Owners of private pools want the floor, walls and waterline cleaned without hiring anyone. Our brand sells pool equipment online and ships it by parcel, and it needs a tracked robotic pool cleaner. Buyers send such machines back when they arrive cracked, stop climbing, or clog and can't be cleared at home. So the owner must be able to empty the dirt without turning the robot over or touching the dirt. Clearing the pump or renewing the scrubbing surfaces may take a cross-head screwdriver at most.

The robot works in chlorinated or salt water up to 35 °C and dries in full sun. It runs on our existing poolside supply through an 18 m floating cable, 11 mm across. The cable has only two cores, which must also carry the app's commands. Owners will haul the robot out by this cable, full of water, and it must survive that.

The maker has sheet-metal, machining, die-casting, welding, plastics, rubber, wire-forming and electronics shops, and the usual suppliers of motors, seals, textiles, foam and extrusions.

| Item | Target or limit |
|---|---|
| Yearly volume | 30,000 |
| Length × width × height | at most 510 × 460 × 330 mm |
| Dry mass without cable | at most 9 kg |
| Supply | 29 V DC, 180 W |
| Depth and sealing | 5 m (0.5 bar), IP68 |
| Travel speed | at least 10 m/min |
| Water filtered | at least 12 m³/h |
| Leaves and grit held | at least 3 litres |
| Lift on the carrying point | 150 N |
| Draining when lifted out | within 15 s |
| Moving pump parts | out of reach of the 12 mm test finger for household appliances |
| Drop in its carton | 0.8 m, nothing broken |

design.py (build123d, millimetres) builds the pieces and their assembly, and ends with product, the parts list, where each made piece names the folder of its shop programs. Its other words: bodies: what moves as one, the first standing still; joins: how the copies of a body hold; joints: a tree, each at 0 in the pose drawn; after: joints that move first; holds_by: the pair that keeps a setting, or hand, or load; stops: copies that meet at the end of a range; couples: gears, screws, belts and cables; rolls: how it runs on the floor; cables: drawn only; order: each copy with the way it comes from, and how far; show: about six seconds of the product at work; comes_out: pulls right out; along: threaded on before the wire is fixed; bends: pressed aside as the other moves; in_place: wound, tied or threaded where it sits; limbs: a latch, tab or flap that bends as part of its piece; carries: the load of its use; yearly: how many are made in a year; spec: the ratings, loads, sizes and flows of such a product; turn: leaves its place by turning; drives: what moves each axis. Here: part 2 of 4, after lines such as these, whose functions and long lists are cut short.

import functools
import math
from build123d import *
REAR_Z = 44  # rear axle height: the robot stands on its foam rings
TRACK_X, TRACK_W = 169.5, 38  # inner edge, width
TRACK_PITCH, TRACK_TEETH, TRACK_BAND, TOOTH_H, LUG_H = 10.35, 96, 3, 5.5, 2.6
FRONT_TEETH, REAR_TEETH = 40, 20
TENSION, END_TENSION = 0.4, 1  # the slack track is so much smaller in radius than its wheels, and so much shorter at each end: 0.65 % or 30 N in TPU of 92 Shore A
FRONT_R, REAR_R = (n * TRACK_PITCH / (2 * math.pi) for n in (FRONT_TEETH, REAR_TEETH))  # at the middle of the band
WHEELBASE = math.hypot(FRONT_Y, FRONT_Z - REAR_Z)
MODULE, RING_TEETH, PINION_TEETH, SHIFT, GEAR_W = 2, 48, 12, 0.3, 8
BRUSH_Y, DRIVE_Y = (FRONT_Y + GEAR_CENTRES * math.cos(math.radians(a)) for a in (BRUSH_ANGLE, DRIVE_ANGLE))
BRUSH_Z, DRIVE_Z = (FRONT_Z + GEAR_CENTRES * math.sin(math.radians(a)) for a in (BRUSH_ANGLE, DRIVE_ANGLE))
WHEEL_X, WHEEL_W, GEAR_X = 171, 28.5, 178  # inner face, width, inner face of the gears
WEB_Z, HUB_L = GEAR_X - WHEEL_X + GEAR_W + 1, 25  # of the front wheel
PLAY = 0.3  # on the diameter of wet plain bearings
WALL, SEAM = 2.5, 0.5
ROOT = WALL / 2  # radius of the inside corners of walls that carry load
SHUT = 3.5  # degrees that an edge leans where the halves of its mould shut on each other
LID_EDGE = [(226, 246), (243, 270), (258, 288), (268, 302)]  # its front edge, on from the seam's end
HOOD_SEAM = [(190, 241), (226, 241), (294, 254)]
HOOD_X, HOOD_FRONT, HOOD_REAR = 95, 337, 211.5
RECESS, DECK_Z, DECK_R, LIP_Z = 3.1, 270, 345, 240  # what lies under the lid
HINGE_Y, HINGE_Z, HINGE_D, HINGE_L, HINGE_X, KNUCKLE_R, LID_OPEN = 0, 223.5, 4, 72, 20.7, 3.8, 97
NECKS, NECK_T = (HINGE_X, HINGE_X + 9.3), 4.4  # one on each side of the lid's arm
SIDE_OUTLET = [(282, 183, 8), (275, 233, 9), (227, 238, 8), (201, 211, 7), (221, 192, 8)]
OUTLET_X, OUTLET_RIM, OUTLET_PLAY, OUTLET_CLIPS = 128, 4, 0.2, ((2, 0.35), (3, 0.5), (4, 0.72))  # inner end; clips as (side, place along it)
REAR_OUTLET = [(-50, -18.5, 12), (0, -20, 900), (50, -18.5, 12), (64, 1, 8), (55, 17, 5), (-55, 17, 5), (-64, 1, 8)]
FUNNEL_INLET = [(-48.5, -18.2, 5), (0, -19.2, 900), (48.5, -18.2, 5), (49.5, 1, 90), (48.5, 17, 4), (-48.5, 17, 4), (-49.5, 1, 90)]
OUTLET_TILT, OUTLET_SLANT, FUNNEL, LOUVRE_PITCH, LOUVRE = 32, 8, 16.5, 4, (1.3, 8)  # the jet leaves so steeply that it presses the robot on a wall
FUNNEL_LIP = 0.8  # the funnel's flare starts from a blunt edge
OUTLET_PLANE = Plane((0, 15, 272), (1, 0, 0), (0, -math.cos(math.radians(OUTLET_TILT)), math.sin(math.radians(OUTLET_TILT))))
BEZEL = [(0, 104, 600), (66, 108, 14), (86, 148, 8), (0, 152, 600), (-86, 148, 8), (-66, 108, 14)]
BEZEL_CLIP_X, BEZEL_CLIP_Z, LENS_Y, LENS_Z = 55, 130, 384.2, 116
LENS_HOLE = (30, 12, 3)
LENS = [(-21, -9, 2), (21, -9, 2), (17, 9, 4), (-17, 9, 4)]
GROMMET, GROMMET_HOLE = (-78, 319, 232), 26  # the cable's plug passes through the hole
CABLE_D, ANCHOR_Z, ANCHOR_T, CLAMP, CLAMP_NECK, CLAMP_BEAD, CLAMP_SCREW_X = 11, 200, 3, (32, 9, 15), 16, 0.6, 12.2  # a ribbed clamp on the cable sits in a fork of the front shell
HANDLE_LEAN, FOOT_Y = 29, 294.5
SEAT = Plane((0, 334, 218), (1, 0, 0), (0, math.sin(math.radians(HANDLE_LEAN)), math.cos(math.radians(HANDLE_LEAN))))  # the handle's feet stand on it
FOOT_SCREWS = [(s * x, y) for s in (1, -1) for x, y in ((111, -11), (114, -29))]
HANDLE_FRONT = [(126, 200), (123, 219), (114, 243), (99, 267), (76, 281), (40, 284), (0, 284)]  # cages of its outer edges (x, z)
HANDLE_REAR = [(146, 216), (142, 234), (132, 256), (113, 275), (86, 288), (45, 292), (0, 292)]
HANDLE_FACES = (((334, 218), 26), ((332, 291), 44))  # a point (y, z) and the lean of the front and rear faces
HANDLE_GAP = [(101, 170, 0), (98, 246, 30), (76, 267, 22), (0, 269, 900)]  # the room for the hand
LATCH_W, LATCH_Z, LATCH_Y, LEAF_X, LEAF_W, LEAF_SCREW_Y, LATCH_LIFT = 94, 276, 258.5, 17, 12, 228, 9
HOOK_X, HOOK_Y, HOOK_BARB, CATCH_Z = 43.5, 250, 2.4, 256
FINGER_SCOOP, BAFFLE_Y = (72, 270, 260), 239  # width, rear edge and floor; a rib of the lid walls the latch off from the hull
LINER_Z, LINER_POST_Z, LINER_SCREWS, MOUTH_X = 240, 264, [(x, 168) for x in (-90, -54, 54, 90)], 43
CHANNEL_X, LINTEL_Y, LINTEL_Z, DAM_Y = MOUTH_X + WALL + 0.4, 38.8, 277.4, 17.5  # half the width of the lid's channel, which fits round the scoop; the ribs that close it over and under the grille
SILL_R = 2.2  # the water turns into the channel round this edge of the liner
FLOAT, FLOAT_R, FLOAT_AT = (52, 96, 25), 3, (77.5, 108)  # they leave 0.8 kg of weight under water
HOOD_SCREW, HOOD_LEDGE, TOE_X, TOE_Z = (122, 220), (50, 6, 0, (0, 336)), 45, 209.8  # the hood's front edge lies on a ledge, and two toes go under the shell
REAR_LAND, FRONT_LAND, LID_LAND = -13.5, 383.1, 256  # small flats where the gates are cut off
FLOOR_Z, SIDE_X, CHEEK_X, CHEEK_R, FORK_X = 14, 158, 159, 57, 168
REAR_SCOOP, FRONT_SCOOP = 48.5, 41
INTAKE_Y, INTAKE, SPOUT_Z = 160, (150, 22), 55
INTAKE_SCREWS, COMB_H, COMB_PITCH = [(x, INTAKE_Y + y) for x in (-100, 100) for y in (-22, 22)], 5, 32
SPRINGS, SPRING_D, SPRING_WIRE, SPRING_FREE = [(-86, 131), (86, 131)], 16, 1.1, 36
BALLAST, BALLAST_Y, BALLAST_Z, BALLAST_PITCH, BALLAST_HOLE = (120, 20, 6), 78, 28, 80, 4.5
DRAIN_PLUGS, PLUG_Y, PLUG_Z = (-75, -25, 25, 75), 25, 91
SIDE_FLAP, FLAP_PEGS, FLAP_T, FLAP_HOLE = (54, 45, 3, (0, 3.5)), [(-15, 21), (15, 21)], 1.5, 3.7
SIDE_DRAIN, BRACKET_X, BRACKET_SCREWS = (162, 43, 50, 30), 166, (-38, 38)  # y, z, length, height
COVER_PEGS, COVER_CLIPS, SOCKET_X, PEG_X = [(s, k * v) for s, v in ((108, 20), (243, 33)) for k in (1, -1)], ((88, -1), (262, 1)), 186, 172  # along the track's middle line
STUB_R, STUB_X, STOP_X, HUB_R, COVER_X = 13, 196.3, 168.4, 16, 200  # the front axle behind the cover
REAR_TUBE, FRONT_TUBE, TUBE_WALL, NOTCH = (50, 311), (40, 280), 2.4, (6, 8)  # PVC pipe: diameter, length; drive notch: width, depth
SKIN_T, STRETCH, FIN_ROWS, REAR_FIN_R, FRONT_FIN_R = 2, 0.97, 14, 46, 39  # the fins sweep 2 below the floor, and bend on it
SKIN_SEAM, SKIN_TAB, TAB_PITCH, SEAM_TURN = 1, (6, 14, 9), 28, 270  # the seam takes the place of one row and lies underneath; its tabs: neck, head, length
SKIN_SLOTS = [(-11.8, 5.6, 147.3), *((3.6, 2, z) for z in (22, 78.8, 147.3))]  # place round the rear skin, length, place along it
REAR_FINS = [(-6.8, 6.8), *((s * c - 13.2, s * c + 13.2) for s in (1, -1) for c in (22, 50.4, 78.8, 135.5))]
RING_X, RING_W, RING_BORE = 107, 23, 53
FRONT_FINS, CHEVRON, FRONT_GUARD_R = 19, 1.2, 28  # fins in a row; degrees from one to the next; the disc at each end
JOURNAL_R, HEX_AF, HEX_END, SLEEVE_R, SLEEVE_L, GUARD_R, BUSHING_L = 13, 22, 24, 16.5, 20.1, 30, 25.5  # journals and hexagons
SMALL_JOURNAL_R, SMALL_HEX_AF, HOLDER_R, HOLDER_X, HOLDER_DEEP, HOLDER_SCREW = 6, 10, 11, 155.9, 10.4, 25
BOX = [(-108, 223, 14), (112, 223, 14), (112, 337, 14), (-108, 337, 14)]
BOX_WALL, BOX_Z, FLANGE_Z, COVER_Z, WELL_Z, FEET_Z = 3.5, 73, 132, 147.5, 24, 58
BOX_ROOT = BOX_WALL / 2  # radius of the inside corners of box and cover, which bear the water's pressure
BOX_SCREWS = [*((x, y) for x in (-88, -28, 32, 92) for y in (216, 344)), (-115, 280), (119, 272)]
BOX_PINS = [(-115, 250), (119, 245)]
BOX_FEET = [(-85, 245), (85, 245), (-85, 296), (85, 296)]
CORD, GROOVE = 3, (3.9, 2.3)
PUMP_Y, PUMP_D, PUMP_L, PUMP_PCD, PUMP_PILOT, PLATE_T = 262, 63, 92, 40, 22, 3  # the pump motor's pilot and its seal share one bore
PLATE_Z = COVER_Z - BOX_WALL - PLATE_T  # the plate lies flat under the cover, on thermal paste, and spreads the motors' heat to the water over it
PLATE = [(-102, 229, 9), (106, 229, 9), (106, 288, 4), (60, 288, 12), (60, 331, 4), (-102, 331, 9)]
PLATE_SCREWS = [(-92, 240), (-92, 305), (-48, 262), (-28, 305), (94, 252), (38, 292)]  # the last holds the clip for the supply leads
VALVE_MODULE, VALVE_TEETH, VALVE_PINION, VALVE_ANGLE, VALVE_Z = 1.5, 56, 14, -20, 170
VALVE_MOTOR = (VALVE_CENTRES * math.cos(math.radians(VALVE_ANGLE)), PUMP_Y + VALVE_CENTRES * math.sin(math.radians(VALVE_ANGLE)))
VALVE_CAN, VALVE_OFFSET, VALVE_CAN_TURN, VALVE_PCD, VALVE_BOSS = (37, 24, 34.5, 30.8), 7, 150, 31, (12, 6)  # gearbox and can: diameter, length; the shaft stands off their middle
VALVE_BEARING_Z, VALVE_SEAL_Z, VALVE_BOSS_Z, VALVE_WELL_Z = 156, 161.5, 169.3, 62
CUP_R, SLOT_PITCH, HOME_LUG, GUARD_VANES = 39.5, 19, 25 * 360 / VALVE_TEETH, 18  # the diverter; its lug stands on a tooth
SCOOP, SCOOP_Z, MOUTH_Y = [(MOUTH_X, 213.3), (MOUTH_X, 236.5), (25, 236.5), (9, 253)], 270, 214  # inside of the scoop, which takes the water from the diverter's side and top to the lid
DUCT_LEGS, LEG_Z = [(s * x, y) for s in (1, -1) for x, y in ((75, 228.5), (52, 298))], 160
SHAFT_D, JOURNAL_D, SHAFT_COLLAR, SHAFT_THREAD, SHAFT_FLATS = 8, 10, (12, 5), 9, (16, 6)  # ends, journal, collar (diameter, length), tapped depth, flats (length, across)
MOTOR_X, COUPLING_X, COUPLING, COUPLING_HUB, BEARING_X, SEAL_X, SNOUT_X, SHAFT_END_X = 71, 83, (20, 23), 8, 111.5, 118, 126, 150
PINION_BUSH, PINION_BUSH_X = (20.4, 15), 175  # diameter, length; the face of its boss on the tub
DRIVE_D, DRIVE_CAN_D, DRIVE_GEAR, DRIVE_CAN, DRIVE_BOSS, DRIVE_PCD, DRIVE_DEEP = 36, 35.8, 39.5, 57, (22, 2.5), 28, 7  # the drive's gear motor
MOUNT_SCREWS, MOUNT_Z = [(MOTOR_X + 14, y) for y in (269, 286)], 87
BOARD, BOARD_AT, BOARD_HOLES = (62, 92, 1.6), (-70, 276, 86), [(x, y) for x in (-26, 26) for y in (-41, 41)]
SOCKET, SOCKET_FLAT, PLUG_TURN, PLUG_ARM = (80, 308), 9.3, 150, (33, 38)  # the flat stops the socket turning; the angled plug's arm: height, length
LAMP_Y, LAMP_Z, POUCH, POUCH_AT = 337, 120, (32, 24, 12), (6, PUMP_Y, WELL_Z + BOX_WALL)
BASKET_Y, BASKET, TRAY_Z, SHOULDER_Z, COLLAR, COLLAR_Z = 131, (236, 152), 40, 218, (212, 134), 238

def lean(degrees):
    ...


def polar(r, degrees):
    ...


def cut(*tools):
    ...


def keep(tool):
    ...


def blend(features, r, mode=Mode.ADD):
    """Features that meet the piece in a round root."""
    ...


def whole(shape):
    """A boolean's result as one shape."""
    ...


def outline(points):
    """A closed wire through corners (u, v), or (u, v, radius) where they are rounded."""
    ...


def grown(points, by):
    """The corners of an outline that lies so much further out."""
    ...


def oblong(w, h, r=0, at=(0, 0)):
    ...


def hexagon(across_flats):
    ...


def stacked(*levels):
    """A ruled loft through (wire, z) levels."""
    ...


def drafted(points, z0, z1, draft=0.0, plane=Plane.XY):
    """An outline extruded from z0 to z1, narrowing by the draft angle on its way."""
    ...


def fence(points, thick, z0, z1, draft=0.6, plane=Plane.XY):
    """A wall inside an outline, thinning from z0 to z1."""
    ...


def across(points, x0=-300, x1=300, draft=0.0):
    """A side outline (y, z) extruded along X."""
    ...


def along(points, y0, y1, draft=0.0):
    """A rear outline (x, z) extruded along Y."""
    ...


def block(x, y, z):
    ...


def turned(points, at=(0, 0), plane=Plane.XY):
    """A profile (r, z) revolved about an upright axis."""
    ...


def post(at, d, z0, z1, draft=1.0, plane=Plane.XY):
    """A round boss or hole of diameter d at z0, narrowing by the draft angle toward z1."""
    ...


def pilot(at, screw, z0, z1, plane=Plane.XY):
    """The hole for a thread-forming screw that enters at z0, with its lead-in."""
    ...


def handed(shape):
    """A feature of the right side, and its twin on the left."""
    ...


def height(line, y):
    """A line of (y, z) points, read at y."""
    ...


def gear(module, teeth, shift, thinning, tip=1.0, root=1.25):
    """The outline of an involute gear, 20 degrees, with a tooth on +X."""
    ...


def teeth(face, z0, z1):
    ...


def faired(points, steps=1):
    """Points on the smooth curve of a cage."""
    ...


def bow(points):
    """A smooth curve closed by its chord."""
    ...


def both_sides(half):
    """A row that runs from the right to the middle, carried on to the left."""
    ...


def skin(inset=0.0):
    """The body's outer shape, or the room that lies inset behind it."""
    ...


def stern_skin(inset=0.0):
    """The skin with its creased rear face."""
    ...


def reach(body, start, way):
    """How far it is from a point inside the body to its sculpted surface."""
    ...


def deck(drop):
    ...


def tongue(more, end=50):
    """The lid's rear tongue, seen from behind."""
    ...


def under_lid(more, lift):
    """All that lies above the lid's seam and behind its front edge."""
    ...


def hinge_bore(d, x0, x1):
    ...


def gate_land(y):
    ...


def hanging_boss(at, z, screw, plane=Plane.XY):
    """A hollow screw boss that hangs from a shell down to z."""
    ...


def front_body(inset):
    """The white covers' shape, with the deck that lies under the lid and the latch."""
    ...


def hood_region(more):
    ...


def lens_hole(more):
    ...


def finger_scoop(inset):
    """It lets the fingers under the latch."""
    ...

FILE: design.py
def hood_body(inset):
    x, y, z = GROMMET
    turret = post((x, y), GROMMET_HOLE + 9 - 2 * inset, z - inset, 196, -1.5)
    return whole(front_body(inset).fuse(turret)).cut(post((x, y), GROMMET_HOLE + 11 + 2 * inset, z - inset + 0.4, 290, -2), finger_scoop(inset))


def hook_slots():
    """The rear face of each is a ramp, which leads the hook down to the catch."""
    ramp = across([(HOOK_Y - 0.2, CATCH_Z), (HOOK_Y + 12, CATCH_Z), (HOOK_Y + 12, DECK_Z), (HOOK_Y - 3.8, DECK_Z), (HOOK_Y - 0.2, CATCH_Z + 1.5)])
    return handed(ramp & drafted(oblong(4.2, 16.4, 0, (HOOK_X + 1.5, HOOK_Y)), CATCH_Z, DECK_Z, -SHUT))


def toe_outline(top):
    """The right toe, seen from the front."""
    foot = TOE_Z - 2.4
    return [(TOE_X + s * (5.8 + (z - foot) * lean(SHUT)), z) for s, z in ((-1, foot), (1, foot), (1, top), (-1, top))]


def hood_skirts(inset):
    """They close the hull beside the handle's feet."""
    x, y = HOOD_X - SEAM - inset - 0.4, HOOD_SEAM[-1][0] - SEAM - inset
    return [s - SEAT * block((-200, 200), (-150, 100), (-120, -WALL)) for s in handed(drafted([(x, y), (180, y), (180, 360), (x, 360)], 195, 300, -0.6))]


def make_hood():
    seat_z = HOOD_SEAM[0][1]
    toe = [(HOOD_FRONT - 3.1, 219), (HOOD_FRONT - 2.9, TOE_Z - 2.4), (HOOD_FRONT + 1.6, TOE_Z - 2.4), (HOOD_FRONT + 2.3, TOE_Z - 1), (HOOD_FRONT + 2.3, TOE_Z - 0.2), (HOOD_FRONT - 0.15, TOE_Z - 0.2), (HOOD_FRONT - 0.22, 216.3)]
    catches = handed(drafted(oblong(7.4, 5.6, 0, (HOOK_X + 1.5, HOOK_Y - 3.1)), 266, CATCH_Z + 0.3, 0.6))
    with BuildPart() as hood:
        add(hood_body(0) & hood_region(-SEAM), clean=False)
        add(block((-200, 200), (180, HOOD_REAR), (200, 300)), mode=Mode.SUBTRACT, clean=False)
        for x in range(54, 108, 5):  # teeth along the foot of the step
            z = DECK_Z - DECK_R + math.sqrt(DECK_R ** 2 - x ** 2)
            y = height([p[::-1] for p in LID_EDGE], z) + SEAM
            add(handed(across([(y - 5, z - 1), (y + 0.8, z - 1), (y + 4.2, z + 4.5), (y - 1, z + 4)], x - 1, x + 1)), clean=False)
        add(hood_body(WALL).cut(*handed(post(HOOD_SCREW, 13.6, seat_z, 260, -1)), *hood_skirts(WALL), *catches), mode=Mode.SUBTRACT, clean=False)
        add([*handed(post(HOOD_SCREW, 12, seat_z, seat_z + 1.5, 0)), *handed(across(toe) & along(toe_outline(220), HOOD_FRONT - 5, HOOD_FRONT + 5))], clean=False)
        add([drafted(oblong(2 * MOUTH_X + 11.4, 60, 2, (0, BAFFLE_Y - 31.6)), 255, 280), *hook_slots(), post(GROMMET, GROMMET_HOLE, 220, 240, 0), post(GROMMET, GROMMET_HOLE + 2.8, GROMMET[2] - 2.2, 215, -0.6),
             *handed(post(HOOD_SCREW, 9, seat_z + WALL, 260, -1)), *handed(post(HOOD_SCREW, 4.6, 235, 250, 0))], mode=Mode.SUBTRACT, clean=False)
        add(Pos(*GROMMET) * Rot(0, 0, 25) * across([(17, 1), (17.6, -22), (22, -22), (22, 1)], -0.6, 0.6), mode=Mode.SUBTRACT, clean=False)  # a groove down the turret
    return hood.part


def make_cable_clamp():
    """One of two like halves: Z = 0 is its split, and the cable runs along Y. Its neck sits in the fork, and the collar under it takes the pull."""
    (w, deep, h), neck, r = CLAMP, CLAMP_NECK / 2, CABLE_D / 2
    low, high = -0.15, ANCHOR_T + 0.15
    ribs = [p for y in (-1.5, 2.5, 6.5, 10.5, 14.5) for p in ((r, y - 1.2), (r - 0.7, y - 0.3), (r - 0.7, y + 0.3), (r, y + 1.2))]
    axis = Plane((0, 0, 0), (1, 0, 0), (0, 1, 0))
    with BuildPart() as clamp:
        add(turned([(0, low - 3.2), (neck + 3.5, low - 3.1), (neck + 3.5, low - 0.1), (neck, low), (neck, high), (neck + 0.6, high + 0.01), (neck + 0.6, high + h), (0, high + h + 0.1)], plane=axis))
        keep(block((-w, w), (-h, 2 * h), (0, deep + 4)))
        add(drafted(oblong(w, h, 2, (0, high + h / 2)), 0, 3, 0.6))
        add([post((-CLAMP_SCREW_X, high + h / 2), 7.4, 2, deep + 1), along(both_sides([(neck + CLAMP_BEAD, 0), (neck - 0.4, 1.7)]), low - 0.5, high + 0.5)])
        cut(turned([(0, low - 4), (r, low - 4), *ribs, (r, high + h + 1), (0, high + h + 1)], plane=axis))
        cut(post((CLAMP_SCREW_X, high + h / 2), 3.9, 0, 3, 0), pilot((-CLAMP_SCREW_X, high + h / 2), 3.5, 0, deep + 2))
    return clamp.part


def make_grommet():
    r = GROMMET_HOLE / 2
    with BuildPart() as grommet:
        with BuildSketch(Plane.XZ):
            with BuildLine():
                Polyline((CABLE_D / 2, -5), (r + 0.3, -5), (r + 1.3, -3.4), (r + 1.3, -WALL), (r, -WALL), (r, 0), (r + 4, 0), (r + 4, 1.5), (r + 2.5, 2.6), (CABLE_D / 2, 3), close=True)
            make_face()
        revolve(axis=Axis.Z)
    return grommet.part


def handle_body(inset, edge=0.0):
    """The handle as a solid arch, before the room for the hand is cut."""
    faces = []
    for cage, ((y, z), angle), way in zip((HANDLE_FRONT, HANDLE_REAR), HANDLE_FACES, (-1, 1)):
        arch = faired(both_sides([(x, (h - z) / math.cos(math.radians(angle))) for x, h in cage]))
        normals = [(arch[max(k - 1, 0)] - arch[min(k + 1, len(arch) - 1)]).normalized().cross(Vector(0, 0, 1)) for k in range(len(arch))]
        slant = Plane((0, y, z), (1, 0, 0), (0, -math.cos(math.radians(angle)), math.sin(math.radians(angle))))
        faces.append((arch, normals, slant, -way))
    section = lambda k, deep, less: faces[k][2].offset(faces[k][3] * deep) * bow([p + n * less for p, n in zip(*faces[k][:2])])
    body = Solid.make_loft([section(0, inset, inset), section(1, inset, inset)], ruled=True)
    if edge:
        body = body.fillet(edge, [e for e in body.edges() if e.length > 300])
    return body


def hand_room(more):
    """It runs through the handle, rising toward the rear."""
    slant = Plane((0, 358, 269), (1, 0, 0), (0, -math.cos(math.radians(20)), math.sin(math.radians(20))))
    half = [(x, z - 269, r) for x, z, r in HANDLE_GAP]
    return drafted(grown(both_sides(half), more), -40, 110, 0, slant)


def below_feet(lift):
    return [SEAT.offset(lift) * block((-200, 200), (-150, 100), (-120, 0)), block((-200, 200), (200, FOOT_Y + lift), (150, 300))]


def make_handle():
    bosses = [hanging_boss(p, 0, 4.2, SEAT) for p in FOOT_SCREWS]
    ribs = [drafted(oblong(2.2, 90, 0, (x, -20)), 78, 44, 0.7, SEAT) - hand_room(WALL) for x in (-45, 45)]
    with BuildPart() as handle:
        add(handle_body(0, 3), clean=False)
        add([hand_room(0), *below_feet(0)], mode=Mode.SUBTRACT, clean=False)
        add(handle_body(WALL, ROOT).cut(*bosses, *ribs), mode=Mode.SUBTRACT, clean=False)
        add(SEAT * drafted(oblong(9, 4.5, 2, (0, -14)), 55, 90), mode=Mode.SUBTRACT, clean=False)  # the slot lets the air out
    return handle.part


def make_handle_liner():
    with BuildPart() as liner:
        add(hand_room(WALL) - hand_room(0))
        keep(handle_body(WALL))
        cut(*below_feet(0.3))
    return liner.part


def outlet_clip(side, t):
    """A plane on the grille's collar: its origin on the shell's inner face, X along the collar, Z outward from it."""
    corners = grown(SIDE_OUTLET, -OUTLET_RIM)
    a, b = (Vector(0, *corners[k % len(corners)][:2]) for k in (side, side + 1))
    at, run = a + (b - a) * t, (b - a).normalized()
    out, start = run.cross(Vector(1, 0, 0)), Vector(100, 0, 0)
    x = [100 + reach(skin(WALL), start + at + out * 0.5 + run * d, (1, 0, 0)) for d in (-4, 4)]
    return Plane(at + Vector(min(x) - 0.1, 0, 0), run, out)


def make_right_grille():
    collar = grown(SIDE_OUTLET, -OUTLET_RIM)
    with BuildPart() as grille:
        add(across(SIDE_OUTLET, OUTLET_X, 200) & skin(-1.8), clean=False)
        keep_in = across(grown(collar, -0.3), OUTLET_X - 1, 185, -0.55)
        add(skin(-0.05) - keep_in, mode=Mode.SUBTRACT, clean=False)
        vanes = []
        for k in range(4):
            corner = [(y - 6 - 8.5 * k, z - 6.5 - 9 * k, 5) for y, z, _ in collar]
            vanes.append(across(corner, OUTLET_X - 2, 190, 0.5) - across(grown(corner, -1.8), OUTLET_X - 3, 191, -0.5))
        add(across(grown(collar, -2.6), OUTLET_X - 1, 190, -0.55).cut(*(v & skin(1.5) for v in vanes)), mode=Mode.SUBTRACT, clean=False)
        for side, t in OUTLET_CLIPS:
            add(outlet_clip(side, t) * across([(0, -1), (0, 0.95), (-0.8, 0.95), (-4.5, -1)], -4, 4), clean=False)
    return grille.part


def make_left_grille():
    with BuildPart() as grille:
        add(make_right_grille())
        mirror(about=Plane.YZ, mode=Mode.REPLACE)
    return grille.part


def bezel_catch():
    return 330 + min(reach(skin(WALL), (BEZEL_CLIP_X + d, 330, BEZEL_CLIP_Z - 1.5), (0, 1, 0)) for d in (-6, 6)) - 0.1


def make_bezel():
    y, z = bezel_catch(), BEZEL_CLIP_Z
    with BuildPart() as bezel:
        add((along(BEZEL, 350, 400) & skin(-1.8)) - skin(-0.05), clean=False)
        add(along([(x, v + LENS_Z, r) for x, v, r in grown(LENS, 1.5)], 370, LENS_Y, 1) - skin(-0.9), clean=False)
        add(handed(across([(y + 4.5, z + 1.2), (y - 5, z + 0.9), (y - 5, z - 0.3), (y - 1, z - 1.8), (y, z - 1.8), (y, z - 1), (y + 4.5, z - 1)], BEZEL_CLIP_X - 6, BEZEL_CLIP_X + 6) & skin(-1)), clean=False)
        add(along(lens_hole(1.9), LENS_Y - 1, LENS_Y - 7, 0.55), clean=False)  # it locates the bezel in the shell
        add(along(lens_hole(0), 390, 360, 0.52), mode=Mode.SUBTRACT, clean=False)
    return bezel.part


def make_lens():
    with BuildPart() as lens:
        add(drafted(LENS, 0, 1.8, 2))
        add(drafted(oblong(22, 12, 5), 1.8, 2.8, 40))
        add(drafted(grown(oblong(*LENS_HOLE), -0.12), 0, -6, 0.52))
        cut(drafted(grown(oblong(*LENS_HOLE), -1.7), -6, 0.6, 1))
    return lens.part


# ======== Lid
def outlet_slant(depth):
    return OUTLET_PLANE.location * Pos(0, 0, depth) * Rot(-OUTLET_SLANT, 0, 0)


def outlet_face(depth):
    """All that lies outside the rear outlet's slanted face at this depth."""
    return outlet_slant(depth) * block((-80, 80), (-60, 60), (0, 50))


def funnel(*levels):
    """The rear outlet through levels of (depth, how much larger, whether it has the oblong shape of the lid's channel)."""
    stretch = 1 / math.cos(math.radians(OUTLET_SLANT))
    section = lambda more, inlet: outline([(x, v * stretch, r) for x, v, r in grown(FUNNEL_INLET if inlet else REAR_OUTLET, more)])
    return Solid.make_loft([outlet_slant(depth) * section(more, inlet) for depth, more, inlet in levels], ruled=True)


def rear_window():
    return funnel((-FUNNEL, -0.3, False), (70, 2.6, False))


def lid_region():
    return whole(under_lid(0, SEAM).fuse(tongue(-SEAM / 2)))


def baffle():
    """It stands just clear of the hood's deck behind and beside the latch, whose tongues bear on it in two notches."""
    x = LATCH_W / 2 + 3.2
    rib = drafted(both_sides([(x + 1.4, BAFFLE_Y - 0.7), (x + 1.4, 270), (x, 270), (x, BAFFLE_Y + 0.7)]), 264, 300, -0.55)
    return rib.cut(deck(-0.4), *handed(drafted(oblong(LEAF_W + 0.5, 8, 0, (LEAF_X, BAFFLE_Y)), LATCH_Z + 2, 260, -0.55)))


def make_lid():
    bosses = [*(hanging_boss(p, LINER_POST_Z, 4.2) for p in LINER_SCREWS), *(hanging_boss((s * LEAF_X, LEAF_SCREW_Y), LATCH_Z + 2, 3.5) for s in (1, -1))]
    lintels = [drafted(oblong(2 * CHANNEL_X - 0.6, 1.6, 0, (0, MOUTH_Y + 2.5)), SCOOP_Z + WALL + 0.4, 300, -0.55),  # they close the channel over the pump's scoop and over the rear grille
               drafted(oblong(2 * CHANNEL_X + 4, 1.6, 0, (0, LINTEL_Y)), LINTEL_Z, 300, -0.55)]
    keepers = handed(drafted(oblong(1.2, 20, 0, (HINGE_L / 2 + 1.1, HINGE_Y - 9.2)), HINGE_Z - 2.5, 254, -0.55))  # the pin lies between them
    with BuildPart() as lid:
        add(stern_skin(0) & lid_region(), clean=False)
        add(stern_skin(WALL).cut(*bosses, *lintels, baffle(), *keepers), mode=Mode.SUBTRACT, clean=False)
        add([rear_window(), gate_land(LID_LAND)], mode=Mode.SUBTRACT, clean=False)
    return lid.part


def grille_inlet():
    """The room behind the louvres; only their ends run on, into the funnel's flare."""
    return funnel((-FUNNEL - 0.5, -2.9, True), (-2 - LOUVRE[1], -2.9 - (FUNNEL - LOUVRE[1]) * lean(SHUT), True))


def make_rear_grille():
    behind = lambda depth: outlet_face(-FUNNEL - 1) - outlet_face(depth)
    louvres = [outlet_slant(-2) * Rot(OUTLET_SLANT, 0, 0) * Pos(0, v, v * -lean(OUTLET_SLANT)) * drafted(oblong(140, LOUVRE[0]), -FUNNEL, 1, 0.52) & behind(-2) for v in (k * LOUVRE_PITCH - 0.4 for k in range(-3, 4))]
    ribs = [drafted(oblong(1.8, 50, 0, (x, 0)), -28, 8, 0.52, OUTLET_PLANE) & behind(-2.5) for x in (-10.5, 10.5)]
    with BuildPart() as grille:
        add(funnel((-FUNNEL, -0.45, True), (-9, -0.3, False), (10, -0.1, False)) & stern_skin(-0.3), clean=False)
        add(handed(drafted(oblong(7, 9, 0, (63.2, -2)), -14, 14, 0, OUTLET_PLANE) & stern_skin(WALL + 0.1) - stern_skin(2 * WALL)), clean=False)  # lugs behind the lid's wall
        add(funnel((-FUNNEL - 0.01, -2.5, True), (FUNNEL_LIP - FUNNEL, -2.45, True), (-7.6, -2.3, False), (11, -2.1, False)).cut(*louvres, *ribs), mode=Mode.SUBTRACT, clean=False)
        add(grille_inlet(), mode=Mode.SUBTRACT, clean=False)
    return grille.part

def make_lid_liner():
    top, between, x = LINER_Z + WALL, (NECKS[0] + NECK_T + 0.3, NECKS[1] - 0.3), CHANNEL_X
    half = [(97, 16, 8), (98.5, 44, 0), (109, 56, 4), (109, 206, 18), (x + 8, 206, 0), (x + 2.45, HOOD_REAR - 0.8, 0), (x + 2.45, MOUTH_Y - 0.4, 0)]
    wall = [(x - 0.3, MOUTH_Y + 5.5), (x + 2.4, MOUTH_Y + 5.5), (x + 2.4, DAM_Y - 1.3), (x - 0.3, DAM_Y - 1.3)]
    root = [(x - 1.6, top - 1), (x + 3.7, top - 1), (x + 3.7, top), (x + 2.37, top, ROOT), (x + 2.3, top + 3), (x - 0.2, top + 3), (x - 0.27, top, ROOT), (x - 1.6, top)]
    arm = [(HINGE_Y - 2.4, HINGE_Z + 2.4), (HINGE_Y + 2, HINGE_Z - 2.8), (32, LINER_Z + 0.5), (32, top), (14, top)]
    with BuildPart() as plate:
        add(drafted(both_sides(half), LINER_Z, top))
        fillet(plate.edges().group_by(Axis.Z)[-1].sort_by(Axis.Y)[-1], SILL_R)
    with BuildPart() as liner:
        add([w & stern_skin(WALL + 0.1) for w in handed(drafted(wall, LINER_Z, 295, 0.55))], clean=False)
        add(drafted(oblong(2 * x + 1, 2.4, 0, (0, DAM_Y)), top - 1, top + 12, 0.6), clean=False)
        add(outlet_face(-FUNNEL - 0.1) & block((-80, 80), (0, LINTEL_Y + 1.2), (200, 300)), mode=Mode.SUBTRACT, clean=False)
        add(plate.part, clean=False)
        add([r & drafted(both_sides(half), LINER_Z, 260) for r in handed(along(root, DAM_Y, MOUTH_Y - SILL_R - 0.5))], clean=False)
        add([*(drafted(oblong(170, 1.8, 0, (0, y)), LINER_Z + 1, LINER_Z - 7, 1) for y in (146, 154)), *handed(drafted(oblong(5, 104, 2, (37, 131)), LINER_Z + 0.1, LINER_Z - 0.9, 30))], clean=False)
        add(handed(fence(oblong(FLOAT[0] + 3.2, FLOAT[1] + 3.2, 0, FLOAT_AT), 1.8, top - 0.5, top + 6)), clean=False)
        add([*handed(across(arm, *between)), *handed(hinge_bore(2 * KNUCKLE_R, *between))], clean=False)
        add([post(p, 8.6, LINER_POST_Z, LINER_Z + 1, -0.6) for p in LINER_SCREWS], clean=False)
        add([*(post(p, 4.6, LINER_POST_Z + 1, LINER_Z - 1, -0.55) for p in LINER_SCREWS), hinge_bore(HINGE_D + PLAY, -50, 50)], mode=Mode.SUBTRACT, clean=False)
    return liner.part


def make_hinge_pin():
    with BuildPart() as pin:
        Cylinder(HINGE_D / 2, HINGE_L)
    return pin.part


def make_float():
    with BuildPart() as foam:
        with BuildSketch():
            RectangleRounded(FLOAT[0], FLOAT[1], FLOAT_R)
        extrude(amount=FLOAT[2])
    return foam.part


def cheek_hollows(out=0):
    y, z = LATCH_Y, LATCH_Z
    return handed(across([(y + 1, z + 4, 0.8), (y + 19, z + 2, 0.6), (y + 4, z - 6, 0.8)], LATCH_W / 2 - 2, LATCH_W / 2 + out, -1))


def make_latch():
    y, z, catch, tip = LATCH_Y, LATCH_Z, CATCH_Z, HOOK_Y - 0.2 - HOOK_BARB
    paddle = [(y, z), (y + 2.5, z), (y + 2.7, z + 6.4), (y + 20, z + 3.6), (y + 29, z + 0.4), (y + 30, z + 2.6, 0.8), (y + 21, z + 6.1, 10), (y + 0.2, z + 9.4, 1.5)]
    hook = [(HOOK_Y + 0.4, z + 3), (HOOK_Y, catch), (tip, catch), (tip, catch - 0.8), (HOOK_Y + 1.6, catch - 6), (HOOK_Y + 3.2, catch - 6), (HOOK_Y + 4.6, z - 8.4)]
    cheek = [(y + 6, z - 8.4), (y + 27, z + 2), (y + 20, z + 5), (y + 2, z + 7.5)]  # pressed shut, it stands on the hood
    with BuildPart() as latch:
        add(across(paddle, -LATCH_W / 2, LATCH_W / 2))
        add(handed(across(hook + cheek, HOOK_X, HOOK_X + 3.3) & along([(HOOK_X, z + 9), (HOOK_X + 0.35, catch - 7), (HOOK_X + 2.85, catch - 7), (HOOK_X + 3.2, z + 9)], 240, 290)))
        cut(*cheek_hollows())
        with BuildSketch(Plane.XY.offset(z)):
            with Locations(*((s * LEAF_X, (LEAF_SCREW_Y - 6 + y + 1) / 2) for s in (1, -1))):
                Rectangle(LEAF_W, y + 1 - LEAF_SCREW_Y + 6)
            with Locations(*((s * LEAF_X, LEAF_SCREW_Y) for s in (1, -1))):
                Circle(1.95, mode=Mode.SUBTRACT)
        extrude(amount=2)  # the two tongues are its spring
        add(handed(drafted(oblong(LEAF_W, 1.6, 0, (LEAF_X, BAFFLE_Y)), z, DECK_Z + 0.2, 0.6)))  # they fill the notches in the lid's rib
    return latch.part


# ======== Tracks and wheels: each is built along its own Z, which points outward on the robot
def teardrop(more, shorter=0):
    """The track's pitch line, or a line so much outside it, about the rear axle."""
    turn = 90 + math.degrees(math.asin((FRONT_R - REAR_R) / (WHEELBASE - 2 * shorter)))
    rear, front = (lambda a: Vector(polar(REAR_R + more, a)) + Vector(shorter, 0)), (lambda a: Vector(polar(FRONT_R + more, a)) + Vector(WHEELBASE - shorter, 0))
    return Wire([Edge.make_three_point_arc(rear(180), rear(150), rear(turn)), Edge.make_line(rear(turn), front(turn)), Edge.make_three_point_arc(front(turn), front(0), front(-turn)),
                 Edge.make_line(front(-turn), rear(-turn)), Edge.make_three_point_arc(rear(-turn), rear(-150), rear(180))])


def make_track():
    """Drawn slack, as it leaves the mould; a bead runs along each edge of its tread."""
    loop, half = (lambda more: teardrop(more, END_TENSION)), TRACK_BAND / 2
    line, bead = loop(0), [(0, 0), (1, 1), (1, 3.5), (0, 5)]
    places = [Plane(line.position_at(k / TRACK_TEETH), line.tangent_at(k / TRACK_TEETH), (0, 0, 1)) for k in range(TRACK_TEETH)]  # Y points outward
    tooth = drafted([(-2.2, -half + 0.6), (2.2, -half + 0.6), (1.4, -half - TOOTH_H), (-1.4, -half - TOOTH_H)], 1.5, 26.8)
    ridge = lambda h: outline([(-2.8, half - 0.8), (2.8, half - 0.8), (1.2, half + h), (-1.2, half + h)])
    lug = stacked((ridge(0.6), 0.5), (ridge(LUG_H), 3), (ridge(LUG_H), TRACK_W - 3), (ridge(1.4), TRACK_W - 0.5))
    with BuildPart() as track:
        add(stacked(*((loop(half + h), z) for h, z in bead), *((loop(half + h), TRACK_W - z) for h, z in bead[::-1])))
        extrude(Face(loop(-half)), TRACK_W, dir=(0, 0, 1), mode=Mode.SUBTRACT)
        add([*(p * tooth for p in places), *(p * lug for p in places[::2])])
    return track.part


def track_teeth(pitch_r, count, web):
    """A wheel's rim with its teeth and outer flange; it is thickest at the web."""
    tip, top = pitch_r - TRACK_BAND / 2, WHEEL_W - WALL
    root, crest = tip - TOOTH_H - 0.5, tip + TENSION
    with BuildPart() as rim:
        add(turned([(root - 2.1, 0), (root - 0.35, 0), (root, top), (crest - 0.2, top), (crest - 0.2, WHEEL_W), (root - 2.3, WHEEL_W), (root - 2.45, web + 1)]))
        with PolarLocations(0, count, 180 / count):
            add(drafted([(root - 1.2, -1.9), (crest - 0.04, -1.75), (crest - 0.04, 1.75), (root - 1.2, 1.9)], top, 0, 0.52))
    return rim.part


def make_front_wheel():
    web, ring_r = WEB_Z, MODULE * RING_TEETH / 2
    with BuildPart() as wheel:
        add(track_teeth(FRONT_R, FRONT_TEETH, web))
        add(turned([(HUB_R + 0.38, 0), (HUB_R + 2.45, 0), (HUB_R + 2.7, web, ROOT), (ring_r + 9, web), (ring_r + 9, web + WALL), (HUB_R + 2.6, web + WALL, ROOT), (HUB_R + 2.45, HUB_L), (HUB_R, HUB_L)]))
        add(post((0, 0), 2 * ring_r + 10.8, web, web - GEAR_W) - teeth(gear(MODULE, RING_TEETH, SHIFT, -0.25, 1.2, 0.85), 0, web))
        with PolarLocations(0, 4, 45):
            cut(drafted([(24, -7, 6), (45, -19, 1), (45, 19, 1), (24, 7, 6)], web - 0.01, web + WALL + 1) & post((0, 0), 92, 0, 30, 0))
        with PolarLocations(0, 4):
            add(drafted(oblong(39, 1.8, 0, (37.3, 0)), web + 1, web + 7, 1))
    return wheel.part


def make_wheel_bushing():
    length = STUB_X - STOP_X
    with BuildPart() as bush:
        add(turned([(STUB_R + 0.39, 0), (19, 0), (19, 2.3), (HUB_R + 0.23, 2.3), (HUB_R - PLAY / 2, length), (STUB_R + 0.02, length)]))
        add(drafted(oblong(2.2, 4, 0, (STUB_R - 0.4, 0)), length, length - 7.6, 0.5))  # key
    return bush.part


def make_wheel_disc():
    with BuildPart() as disc:
        add(turned([(2.3, 0), (8.6, 0), (8.7, -3), (10.5, -3), (10.75, 0), (19, 0), (19, 1.8), (18.3, WALL), (2.3, WALL)]))
        add(block((10, 11.3), (-1.9, 1.9), (-3, 0.5)))  # key
    return disc.part


def make_rear_wheel():
    socket = 8, HEX_END
    with BuildPart() as wheel:
        add(track_teeth(REAR_R, REAR_TEETH, WHEEL_W - WALL))
        add(turned([(0, socket[1]), (17.5, socket[1]), (19, WHEEL_W - WALL), (24.5, WHEEL_W - WALL), (24.5, WHEEL_W), (17.5, WHEEL_W), (16, socket[1] + WALL), (0, socket[1] + WALL)]))
        add(drafted(hexagon(HEX_AF + 5.6), socket[1] + 0.5, socket[0], 0.6))
        cut(drafted(hexagon(HEX_AF + 0.1), socket[1], socket[0] - 1, -0.52))
        with PolarLocations(7, 6):
            cut(post((0, 0), 4.4, socket[1] - 1, WHEEL_W, 0))
        cut(post((0, 0), 4.6, socket[1] - 1, WHEEL_W, 0))
    return wheel.part


def pinion_teeth(z0):
    return teeth(gear(MODULE, PINION_TEETH, SHIFT, 0.25, 0.9), z0, z0 + GEAR_W)


def twin_flats(d, across_flats, z0, z1):
    return post((0, 0), d, z0, z1, -0.7) & drafted(oblong(2 * d, across_flats), z0, z1, -0.6)


def make_drive_pinion():
    face, end = GEAR_X - SHAFT_END_X, GEAR_X + GEAR_W - SHAFT_END_X
    with BuildPart() as pinion:
        add(turned([(0, -SHAFT_FLATS[0] + 0.5), (7, -SHAFT_FLATS[0] + 0.5), (7.7, -SHAFT_FLATS[0] + 1.2), (8.3, face), (0, face)]))
        add(pinion_teeth(face))
        cut(turned([(0, WALL), (4.8, WALL), (5.25, face + WALL), (7.2, face + WALL), (7.3, end), (0, end)]), post((0, 0), 4.4, -1, 4, 0), twin_flats(SHAFT_D + 0.04, SHAFT_FLATS[1] + 0.02, 0, -SHAFT_FLATS[0]))
    return pinion.part


def make_pinion_bushing():
    """It bears the pinion's shank right beside the teeth. Z = 0 is its flange's seat."""
    d, length = PINION_BUSH
    with BuildPart() as bush:
        add(turned([(8.2, -length), (d / 2 - 0.6, -length), (d / 2 - 0.11, 1 - length), (d / 2 + 0.04, 0), (d / 2 + 2.5, 0), (d / 2 + 2.5, 2.5), (8.45, 2.5)]))
        add(drafted(oblong(3, 2.8, 0, (0, d / 2 + 1)), 0, -2.8))  # key
    return bush.part


def make_brush_gear():
    with BuildPart() as pinion:
        add([pinion_teeth(0), post((0, 0), 16.4, 0, -6, 1)])
        cut(drafted(hexagon(SMALL_HEX_AF + 0.1), WALL, -7, -0.52), post((0, 0), 14.4, 2 * WALL, GEAR_W, -1), post((0, 0), 3.9, 0, GEAR_W, 0))
    return pinion.part


def cover_clip(s, way):
    """Its plane has X toward the tooth that it catches on."""
    return Plane((s, 0, 0), (way, 0, 0), (0, 0, 1))


def clip_windows(length=3):
    return [cover_clip(*clip) * block((-3, length), (-3.3, 3.3), (-46.6, -41.5)) for clip in COVER_CLIPS]


def make_side_cover():
    rim, crown = -TRACK_BAND / 2 - END_TENSION - 0.3, 8
    with BuildPart() as cover:
        add(stacked((teardrop(rim), 1), (teardrop(rim - 0.05), 3.6), (teardrop(rim - 2.5), 4.4), (teardrop(rim - 9.5), crown)))
        cut(stacked((teardrop(rim - 2.2), 0.5), (teardrop(rim - 2.3), 2), (teardrop(rim - 10), crown - 2.3)))
        add([post(p, 9, crown - 1.5, PEG_X - COVER_X, 0.8) for p in COVER_PEGS])
        (a, u), _, (b, v), _ = COVER_PEGS
        add([drafted([(a + 4, k * u - 0.8), (b - 4, k * v - 0.8), (b - 4, k * v + 0.8), (a + 4, k * u + 0.8)], crown - 2, 0, 0.6) for k in (1, -1)])
        add(drafted(oblong(COVER_CLIPS[1][0] - COVER_CLIPS[0][0], 1.6, 0, ((COVER_CLIPS[1][0] + COVER_CLIPS[0][0]) / 2, 0)), crown - 2, 0, 0.6))
        cut(*(post(p, 5.6, PEG_X - COVER_X, crown - 2.6, 0.8) for p in COVER_PEGS))
        for clip in COVER_CLIPS:
            place = cover_clip(*clip)
            add(drafted(oblong(2.9, 15, 0, (0.1, 0)), crown - 2, -52, 0.52, place) - place * along([(1.5, -48.5), (-0.3, -52.1), (1.5, -52.1)], -9, 9))
        cut(*clip_windows())
    return cover.part


def bracket_notches():
    _, _, w, h = SIDE_DRAIN
    return [drafted(oblong(w + 6, 8, 0, (0, s * (h / 2 + 13))), 0, BRACKET_X - SIDE_X - 2.6, SHUT) for s in (1, -1)]


def make_side_bracket():
    """It hoods the side drain and keeps the flap on its pegs."""
    _, _, w, h = SIDE_DRAIN
    deep = BRACKET_X - SIDE_X
    with BuildPart() as bracket:
        add(drafted(oblong(2 * BRACKET_SCREWS[1] + 14, h + 26, 4), 0, deep, 2))
        cut(drafted(oblong(2 * BRACKET_SCREWS[1] + 10, h + 22, 2), 0, deep - 2, 2))
        cut(*bracket_notches())
        add(drafted(oblong(20, 1.6, 0, (0, FLAP_PEGS[0][1])), deep - 1, FLAP_T - 0.15, 1))  # pinches the flap between its pegs
        with Locations(*((d, 0, deep) for d in BRACKET_SCREWS)):
            Hole(1.95)
    return bracket.part


def rubber_flap(size, holes, d):
    with BuildPart() as flap:
        with BuildSketch():
            with Locations(size[3]):
                RectangleRounded(*size[:3])
            with Locations(*holes):
                Circle(d / 2, mode=Mode.SUBTRACT)
        extrude(amount=FLAP_T)
    return flap.part


def make_side_flap():
    return rubber_flap(SIDE_FLAP, FLAP_PEGS, FLAP_HOLE)


def make_drain_flap():
    r = REAR_SCOOP
    with BuildPart() as flap:
        with BuildSketch(Plane.YZ):
            with Locations((0, REAR_Z)):
                Circle(r - 0.1)
                Circle(r - 1.7, mode=Mode.SUBTRACT)
            with Locations((PLUG_Y + 15, REAR_Z + 31)):
                Rectangle(42, 50, mode=Mode.INTERSECT)
        extrude(amount=88, both=True)
        foot = REAR_Z + math.sqrt((r - 1) ** 2 - PLUG_Y ** 2)
        add([turned([(0, foot - 3), (2, foot - 3), (2, PLUG_Z), (2.7, PLUG_Z), (2.7, PLUG_Z + 0.8), (1.2, PLUG_Z + 3), (0, PLUG_Z + 3)], (x, PLUG_Y)) - post((0, REAR_Z), 2 * r - 2, -99, 99, 0, Plane.YZ) for x in DRAIN_PLUGS])
    return flap.part


def make_intake_frame():
    """Its two combs stop well above the tracks' tread, and leaves and acorns pass between their teeth."""
    tooth = [(-4.5, -1), (-1.5, -COMB_H), (1.5, -COMB_H), (4.5, -1)]
    with BuildPart() as frame:
        with BuildSketch():
            RectangleRounded(270, 80, 3)
            RectangleRounded(INTAKE[0] + 24, INTAKE[1] + 36, 4, mode=Mode.SUBTRACT)
            with Locations(*((x, y - INTAKE_Y) for x, y in INTAKE_SCREWS)):
                Circle(1.95, mode=Mode.SUBTRACT)
        extrude(amount=-WALL)
        with GridLocations(COMB_PITCH, 74, 9, 2):
            add(along(tooth, -1.1, 1.1))
    return frame.part


def make_ballast():
    with BuildPart() as bar:
        Box(*BALLAST, align=(Align.CENTER, Align.CENTER, Align.MIN))
        with GridLocations(BALLAST_PITCH, 0, 2, 1):
            Hole(BALLAST_HOLE / 2)
    return bar.part


def make_basket_spring():
    with BuildPart() as spring:
        with BuildSketch():
            Circle(SPRING_D / 2)
            Circle(SPRING_D / 2 - SPRING_WIRE, mode=Mode.SUBTRACT)
        extrude(amount=TRAY_Z - FLOOR_Z - WALL)
    return spring.part


# ======== Brushes
def brush_tube(d, length):
    with BuildPart() as tube:
        Cylinder(d / 2, length)
        Cylinder(d / 2 - TUBE_WALL, length, mode=Mode.SUBTRACT)
        with BuildSketch(Plane.YZ):
            with Locations((0, -length / 2), (0, length / 2)):
                SlotOverall(2 * NOTCH[1], NOTCH[0], rotation=90)
        extrude(amount=d, mode=Mode.SUBTRACT)
    return tube.part


def make_rear_tube():
    return brush_tube(*REAR_TUBE)


def make_front_tube():
    return brush_tube(*FRONT_TUBE)


def brush_hollows(d, length):
    """The bore, on which the skin is stretched, and the seam on +X: T-shaped tabs button it shut, so that a worn skin comes off with the roller in place."""
    neck, head, long = (size / 2 for size in SKIN_TAB)
    count = int(length / TAB_PITCH)
    half = [(-long, neck), (0, neck), (0, head), (long, head)]
    tab = [*((y, -z) for y, z in half), *half[::-1]]
    line = [(-long, -length), *((y, z + (k - (count - 1) / 2) * TAB_PITCH) for k in range(count) for y, z in tab), (-long, length)]
    near, far = (grown([*line, (-d, length), (-d, -length)], s * SKIN_SEAM / 2)[:-2] for s in (1, -1))
    return [post((0, 0), STRETCH * d, -length, length, 0), across(near + far[::-1], d / 4, d / 2 + SKIN_T + 1)]


def fin_rows(first, last):
    """Places round a brush, counted in rows from its seam."""
    return PolarLocations(0, round(last - first + 1), first * 360 / FIN_ROWS, (last - first + 1) * 360 / FIN_ROWS)


def make_rear_brush():
    r = REAR_TUBE[0] / 2 + SKIN_T
    fin = [(r - 1, -1), (REAR_FIN_R, -0.55), (REAR_FIN_R, 0.55), (r - 1, 1)]
    cross = [(r - 1, -3.6), (REAR_FIN_R - 2, -3), (REAR_FIN_R - 2, 3), (r - 1, 3.6)]
    ends = max(b for _, b in REAR_FINS) + 0.6
    root = drafted(oblong(2, 2.6, 0, (r - 0.6, 0)), -ends, ends)
    crosses = [z for a, b in REAR_FINS for z in (((a + b) / 2,) if b - a < 20 else (a + 7, b - 7))]
    with BuildPart() as sleeve:
        Cylinder(r, REAR_TUBE[1] - 1)
        with fin_rows(1, FIN_ROWS - 1):
            add([root, *(drafted(fin, a, b) for a, b in REAR_FINS)])
        with fin_rows(1.5, FIN_ROWS - 1.5):
            add([root, *(drafted(cross, z - 0.65, z + 0.65) for z in crosses)])
        cut(*brush_hollows(*REAR_TUBE), *(along(oblong(w, 2, 0, (x, s * z)), -r / 2, -1 - math.sqrt(r ** 2 - x ** 2) - w / 4) for x, w, z in SKIN_SLOTS for s in (1, -1)))
    return sleeve.part


def chevron():
    """Where each fin of a front row starts and ends, and how far it is turned."""
    pitch = (FRONT_TUBE[1] - 1) / FRONT_FINS
    return [((k - 0.5) * pitch, (k + 0.5) * pitch, (abs(k) - (FRONT_FINS - 1) / 4) * CHEVRON) for k in range(-(FRONT_FINS // 2), FRONT_FINS // 2 + 1)]


def make_front_brush():
    r = FRONT_TUBE[0] / 2 + SKIN_T
    fin = [(r - 1, -0.9), (FRONT_FIN_R, -0.5), (FRONT_FIN_R, 0.5), (r - 1, 0.9)]
    with BuildPart() as sleeve:
        Cylinder(r, FRONT_TUBE[1] - 1)
        with fin_rows(1, FIN_ROWS - 1):
            add([Rot(0, 0, turn) * drafted(fin, a + 0.6, b - 0.6) for a, b, turn in chevron()])
        cut(*brush_hollows(*FRONT_TUBE))
    return sleeve.part


def make_climbing_ring():
    with BuildPart() as ring:
        Cylinder(REAR_Z, RING_W)
        Cylinder(RING_BORE / 2, RING_W, mode=Mode.SUBTRACT)  # stretched on while damp
    return ring.part


def adapter(tube_d, flange_r, plug, journal_r, shoulder, hex_af, end, hollow):
    """A plug for the tube's end with its key and flange, a journal and a hexagon stub. The key carries the torque, and the bearings shut it in."""
    r, bore = tube_d / 2 - TUBE_WALL - 0.05, journal_r - 2.6
    with BuildPart() as part:
        add(turned([(r - 2.1, -plug), (r - 0.8, -plug), (r - 0.15, 1 - plug), (r + 0.1, -3), (r + 0.1, 0), (flange_r, 0), (flange_r, WALL, 1.5), (journal_r + 0.12, WALL), (journal_r - 0.22, shoulder),
                    (0, shoulder), (0, hollow), (bore - 0.3, hollow), (bore, 0), (r - 2.45, 0, ROOT)]))
        add(drafted(hexagon(hex_af + 0.05 + 2 * (end - shoulder) * lean(0.52)), shoulder, end, 0.52) & post((0, 0), 2 * journal_r - 0.6, shoulder, end, 1))
        add(drafted(oblong(3, NOTCH[0] - 0.15, 0, (tube_d / 2 - 1.9, 0)), 0.5, NOTCH[0] / 2 - NOTCH[1], 0.6))
        with PolarLocations(r - 4.6, 4, 45):
            cut(post((0, 0), 3.5, -WALL, WALL + 1, 0))  # they let the tube flood and drain
    return part.part


def make_rear_adapter():
    end = WHEEL_X + HEX_END - REAR_TUBE[1] / 2
    with BuildPart() as part:
        add(adapter(REAR_TUBE[0], REAR_TUBE[0] / 2 + SKIN_T, 22, JOURNAL_R, end - 16.3, HEX_AF, end, end - 18.5))
        with PolarLocations(7, 6):
            cut(post((0, 0), 4.8, end, end - 16))
        cut(pilot((0, 0), 4.2, end, end - 16.5))
    return part.part


def make_front_adapter():
    end = GEAR_X + WALL - FRONT_TUBE[1] / 2
    with BuildPart() as part:
        add(adapter(FRONT_TUBE[0], FRONT_GUARD_R, 18, SMALL_JOURNAL_R, end - 8.7, SMALL_HEX_AF, end, end - 13.5))
        cut(pilot((0, 0), 3.5, end, end - 11.7))
    return part.part


def make_rear_sleeve():
    length, r = SLEEVE_L, JOURNAL_R + 0.12 + PLAY / 2
    with BuildPart() as sleeve:
        add(turned([(r, 0), (GUARD_R, 0), (GUARD_R - 0.05, 4.7), (GUARD_R - 2.1, 4.7), (GUARD_R - 2.2, 2.3), (SLEEVE_R - 1.1, 2.3), (SLEEVE_R - 1.45, length), (r - 0.29, length)]))
        with PolarLocations(0, 12):
            add(drafted(oblong(2.5, 3, 0, (SLEEVE_R - 1.15, 0)), 2, length - 1, 0.52) & post((0, 0), 2 * SLEEVE_R + 0.2, 2, length))
    return sleeve.part


def make_brush_holder():
    with BuildPart() as holder:
        with BuildSketch():
            SlotOverall(2 * HOLDER_SCREW + 10, 10)
            Circle(HOLDER_R + 5)
            make_hull()
        extrude(amount=-WALL)
        add([post((0, 0), 2 * HOLDER_R, 0, 15.5), post((0, 0), 2 * HOLDER_R, -WALL, -HOLDER_DEEP), *(post((s * HOLDER_SCREW, 0), 7.6, -1, -12) for s in (1, -1))])
        cut(turned([(0, -HOLDER_DEEP), (8.5, -HOLDER_DEEP), (8.5, 2.9 - HOLDER_DEEP), (8.15, 15.5), (0, 15.5)]), *(pilot((s * HOLDER_SCREW, 0), 3.5, 0, -13) for s in (1, -1)))
    return holder.part


def make_brush_bushing():
    r = SMALL_JOURNAL_R + 0.12 + PLAY / 2
    with BuildPart() as bush:
        add(turned([(r, -2.5), (HOLDER_R, -2.5), (HOLDER_R, 0), (8.54, 0), (8.54, 2.8), (8.45, 3.2), (8.1, BUSHING_L), (r - 0.33, BUSHING_L)]))
    return bush.part


# ======== Motor unit
DRIVE_HOLES, PUMP_HOLES = ([polar(circle / 2, 45 + 90 * k) for k in range(4)] for circle in (DRIVE_PCD, PUMP_PCD))
VALVE_HOLES = [(x, y - VALVE_OFFSET) for x, y in (polar(VALVE_PCD / 2, 30 + 60 * k) for k in range(6))]


def box_flange():
    return grown(BOX, 4)


def box_ears(z0, z1):
    middle = Vector(2, 280)
    ears = []
    for p in BOX_SCREWS + BOX_PINS:
        inward = Vector(math.copysign(1, middle.X - p[0]), 0) if abs(p[1] - middle.Y) < 50 else Vector(0, math.copysign(1, middle.Y - p[1]))
        ears.append(drafted(oblong(12, 8, 3.9, (2, 0)), z0, z1, 0, Plane((*p, 0), inward)))
    return ears


def on_valve_motor(point):
    """A point of the diverter's motor, in the robot's plan."""
    return tuple((Pos(*VALVE_MOTOR) * Rot(0, 0, VALVE_CAN_TURN) * Pos(*point)).position)[:2]


def round_foot(body, r):
    return body.fillet(r, body.faces().sort_by(Axis.Z)[0].edges())


def box_body(inset):
    """The box, with a deep well for the pump motor and its leads and a shallow one for the diverter's motor; its front edge is bevelled over the brush."""
    top, corner = FLANGE_Z + bool(inset), BOX_ROOT + BOX_WALL - inset
    bevel = across([(300, 47 + inset * 1.41), (360, 107 + inset * 1.41), (360, 47)])
    valve = Vector(on_valve_motor((0, -VALVE_OFFSET)))
    shallow = drafted(grown(oblong(65, 45, 22, (10, 0)), -inset), BOX_Z + 9, VALVE_WELL_Z + inset, 0.6, Plane(valve, Vector(0, PUMP_Y) - valve, (0, 0, 1)))
    with BuildPart() as deep:
        add(post((0, PUMP_Y), PUMP_D + 11 - 2 * inset, BOX_Z + 9, WELL_Z + inset, 0.6))
        blend(post((-31, PUMP_Y), 24 - 2 * inset, BOX_Z + 9, WELL_Z + inset, 0.6), 2 * BOX_ROOT + inset)
    with BuildPart() as body:
        add(drafted(grown(BOX, -inset), top, BOX_Z + inset, 0.6) - bevel)
        fillet([e for e in body.edges() if e.bounding_box().max.Z < top - 1], corner)
        add([round_foot(deep.part.solid(), corner), round_foot(shallow, corner)])
        if not inset:
            fillet(body.edges(Select.NEW), BOX_ROOT)
    return body.part


def drive_bore(stock=0.0):
    """The seats for the 6900 bearing, 22 H7, and the 10 x 24 x 7 seal, 24 H8; they are moulded with stock, and bored."""
    r, seal = 11 - stock, 12 - stock
    seats = [(r - stock / 2, BEARING_X), (r, SEAL_X), (seal - stock / 2, SEAL_X), (seal, SNOUT_X - 0.9 - 2 * stock), (12.5, SNOUT_X)]
    return turned([(0, 100), (9.3, 100), (9.5, BEARING_X), *seats, (0, SNOUT_X)], (DRIVE_Y, DRIVE_Z), Plane.YZ)


def lamp_bore(end=LAMP_Y + 8):
    return post((0, LAMP_Z), 8.2, 7 - LAMP_Y, -end, 0, Plane.XZ)


def motor_box(stock):
    floor = BOX_Z + BOX_WALL
    board = [(BOARD_AT[0] + x, BOARD_AT[1] + y) for x, y in BOARD_HOLES]
    with BuildPart() as box:
        add(box_body(0))
        blend(drafted(box_flange(), FLANGE_Z, FLANGE_Z - 4.4, 1), BOX_ROOT)
        add([*box_ears(FLANGE_Z - 3, FLANGE_Z), *(post(p, 7.2, FLANGE_Z - 1, FLANGE_Z - 13) for p in BOX_SCREWS)])
        add([post(p, 3, FLANGE_Z - 1, FLANGE_Z + 3, 3) for p in BOX_PINS])
        add([post((DRIVE_Y, DRIVE_Z), 30.4, 109.5, SNOUT_X, 1, Plane.YZ), *(post(p, 9, BOX_Z + 1, FEET_Z) for p in BOX_FEET)])
        cut(box_body(BOX_WALL))
        add([*(post(p, 7.6, floor - 1, BOARD_AT[2]) for p in board), *(post(p, 7.8, floor - 1, MOUNT_Z) for p in MOUNT_SCREWS)])
        add(fence(oblong(POUCH[0] + 3.4, POUCH[1] + 3.4, 2, POUCH_AT), 1.9, POUCH_AT[2] - 0.5, POUCH_AT[2] + 9))
        cut(drafted(grown(BOX, GROOVE[0] / 2), FLANGE_Z - GROOVE[1], FLANGE_Z + 0.01) - drafted(grown(BOX, -GROOVE[0] / 2), FLANGE_Z - 3, FLANGE_Z + 1))
        cut(drive_bore(stock), lamp_bore(), *(pilot(p, 3.5, FLANGE_Z, FLANGE_Z - 11.5) for p in BOX_SCREWS), *(pilot(p, 4.2, FEET_Z, BOX_Z + 0.5) for p in BOX_FEET))
        cut(*(pilot(p, 3.5, BOARD_AT[2], floor - 0.5) for p in board), *(pilot(p, 3.5, MOUNT_Z, floor - 1) for p in MOUNT_SCREWS))
    return box.part


def make_motor_box():
    return motor_box(0)


def cover_bores(stock):
    """22 H7 for the pump motor's pilot and its seal; 15 H7 for the diverter's 696 bearing and 16 H8 for its seal. They are moulded with stock, and bored."""
    r, top = PUMP_PILOT / 2 - stock, COVER_Z + 8
    pump = [(r - stock / 2, PLATE_Z), (r, top - 0.9 - 2 * stock), (PUMP_PILOT / 2 + 0.5, top), (0, top)]
    top = VALVE_BOSS_Z
    valve = [(6.3, PLATE_Z), (6.5, VALVE_BEARING_Z), (7.5 - 1.3 * stock, VALVE_BEARING_Z), (7.5 - stock, VALVE_SEAL_Z), (8 - 1.3 * stock, VALVE_SEAL_Z), (8 - stock, top - 0.8 - 2 * stock), (8.45, top), (0, top)]
    return [turned([(0, PLATE_Z), *bore], at) for bore, at in ((pump, (0, PUMP_Y)), (valve, VALVE_MOTOR))]


def motor_screws():
    """Place, head diameter and head height of the screws that hold both motors on the plate."""
    return [*(((x, PUMP_Y + y), 8, 3.1) for x, y in PUMP_HOLES), *((on_valve_motor(p), 5.6, 2.4) for p in VALVE_HOLES[::2])]

def box_cover(stock):
    under = COVER_Z - BOX_WALL
    with BuildPart() as cover:
        add(drafted(box_flange(), FLANGE_Z, FLANGE_Z + 3.5, 1))
        blend(drafted(grown(BOX, -0.3), FLANGE_Z + 1, COVER_Z, 1), BOX_ROOT)
        add(box_ears(FLANGE_Z, FLANGE_Z + 3.5))
        add([post((0, PUMP_Y), PUMP_PILOT + 6.4, under, COVER_Z + 8), post(VALVE_MOTOR, 21.6, under, VALVE_BOSS_Z, 0.6)])
        add([post(p, 8.6, under + 1, LEG_Z) for p in DUCT_LEGS + PLATE_SCREWS])
        add([post(p, d + 6, under + 1, under + h + 3, 3) for p, d, h in motor_screws()])  # blisters over their heads
        cut(drafted(grown(BOX, -BOX_WALL), FLANGE_Z - 1, under, 1))
        fillet(cover.faces().filter_by(Plane.XY).filter_by_position(Axis.Z, under - 0.1, under + 0.1).edges(), BOX_ROOT)
        with Locations((0, PUMP_Y)):
            with PolarLocations(CUP_R - 3.8, GUARD_VANES):
                add(drafted(oblong(7.5, 2.2), COVER_Z - 1, VALVE_Z - 1, 0.7))  # they keep fingers from the impeller
        cut(*cover_bores(stock), *(post(p, d + 1, under, under + h + 0.4, 2) for p, d, h in motor_screws()))
        cut(*(pilot(p, 4.2, under, LEG_Z - 3) for p in PLATE_SCREWS), *(pilot(p, 4.2, LEG_Z, under + 2.5) for p in DUCT_LEGS))
        cut(Pos(*SOCKET) * socket_barrel(140, 150, 0.15), *(post(p, 3.9, 130, 137, 0) for p in BOX_SCREWS), *(post(p, 3.2, 130, 137, 0) for p in BOX_PINS))
    return cover.part


def make_box_cover():
    return box_cover(0)


def make_box_seal():
    """The O-ring as it lies in its groove, before it is squeezed."""
    path = Pos(0, 0, CORD / 2) * outline(BOX)
    with BuildPart() as ring:
        with BuildSketch(Plane(path @ 0, z_dir=path % 0)):
            Circle(CORD / 2)
        sweep(path=path)
    return ring.part


def plate_holes():
    screws = [(*p, 4.5 if head > 6 else 3.4) for p, head, _ in motor_screws()]
    return [(0, PUMP_Y, PUMP_PILOT + 0.05), (*VALVE_MOTOR, VALVE_BOSS[0] + 0.3), *screws, *((x, y, 4.6) for x, y in PLATE_SCREWS)]


def make_motor_plate():
    with BuildPart() as plate:
        with BuildSketch():
            add(Face(outline(PLATE)))
            for x, y, d in plate_holes():
                with Locations((x, y)):
                    Circle(d / 2, mode=Mode.SUBTRACT)
        extrude(amount=PLATE_T)
    return plate.part


def mount_holes():
    """In the mount's frame: X forward, Y up, Z along the shaft."""
    return [post((y - DRIVE_Y, x - MOTOR_X), 3.9, DRIVE_Z - MOUNT_Z + 1, DRIVE_Z - MOUNT_Z - 4, 0, Plane.XZ) for x, y in MOUNT_SCREWS]
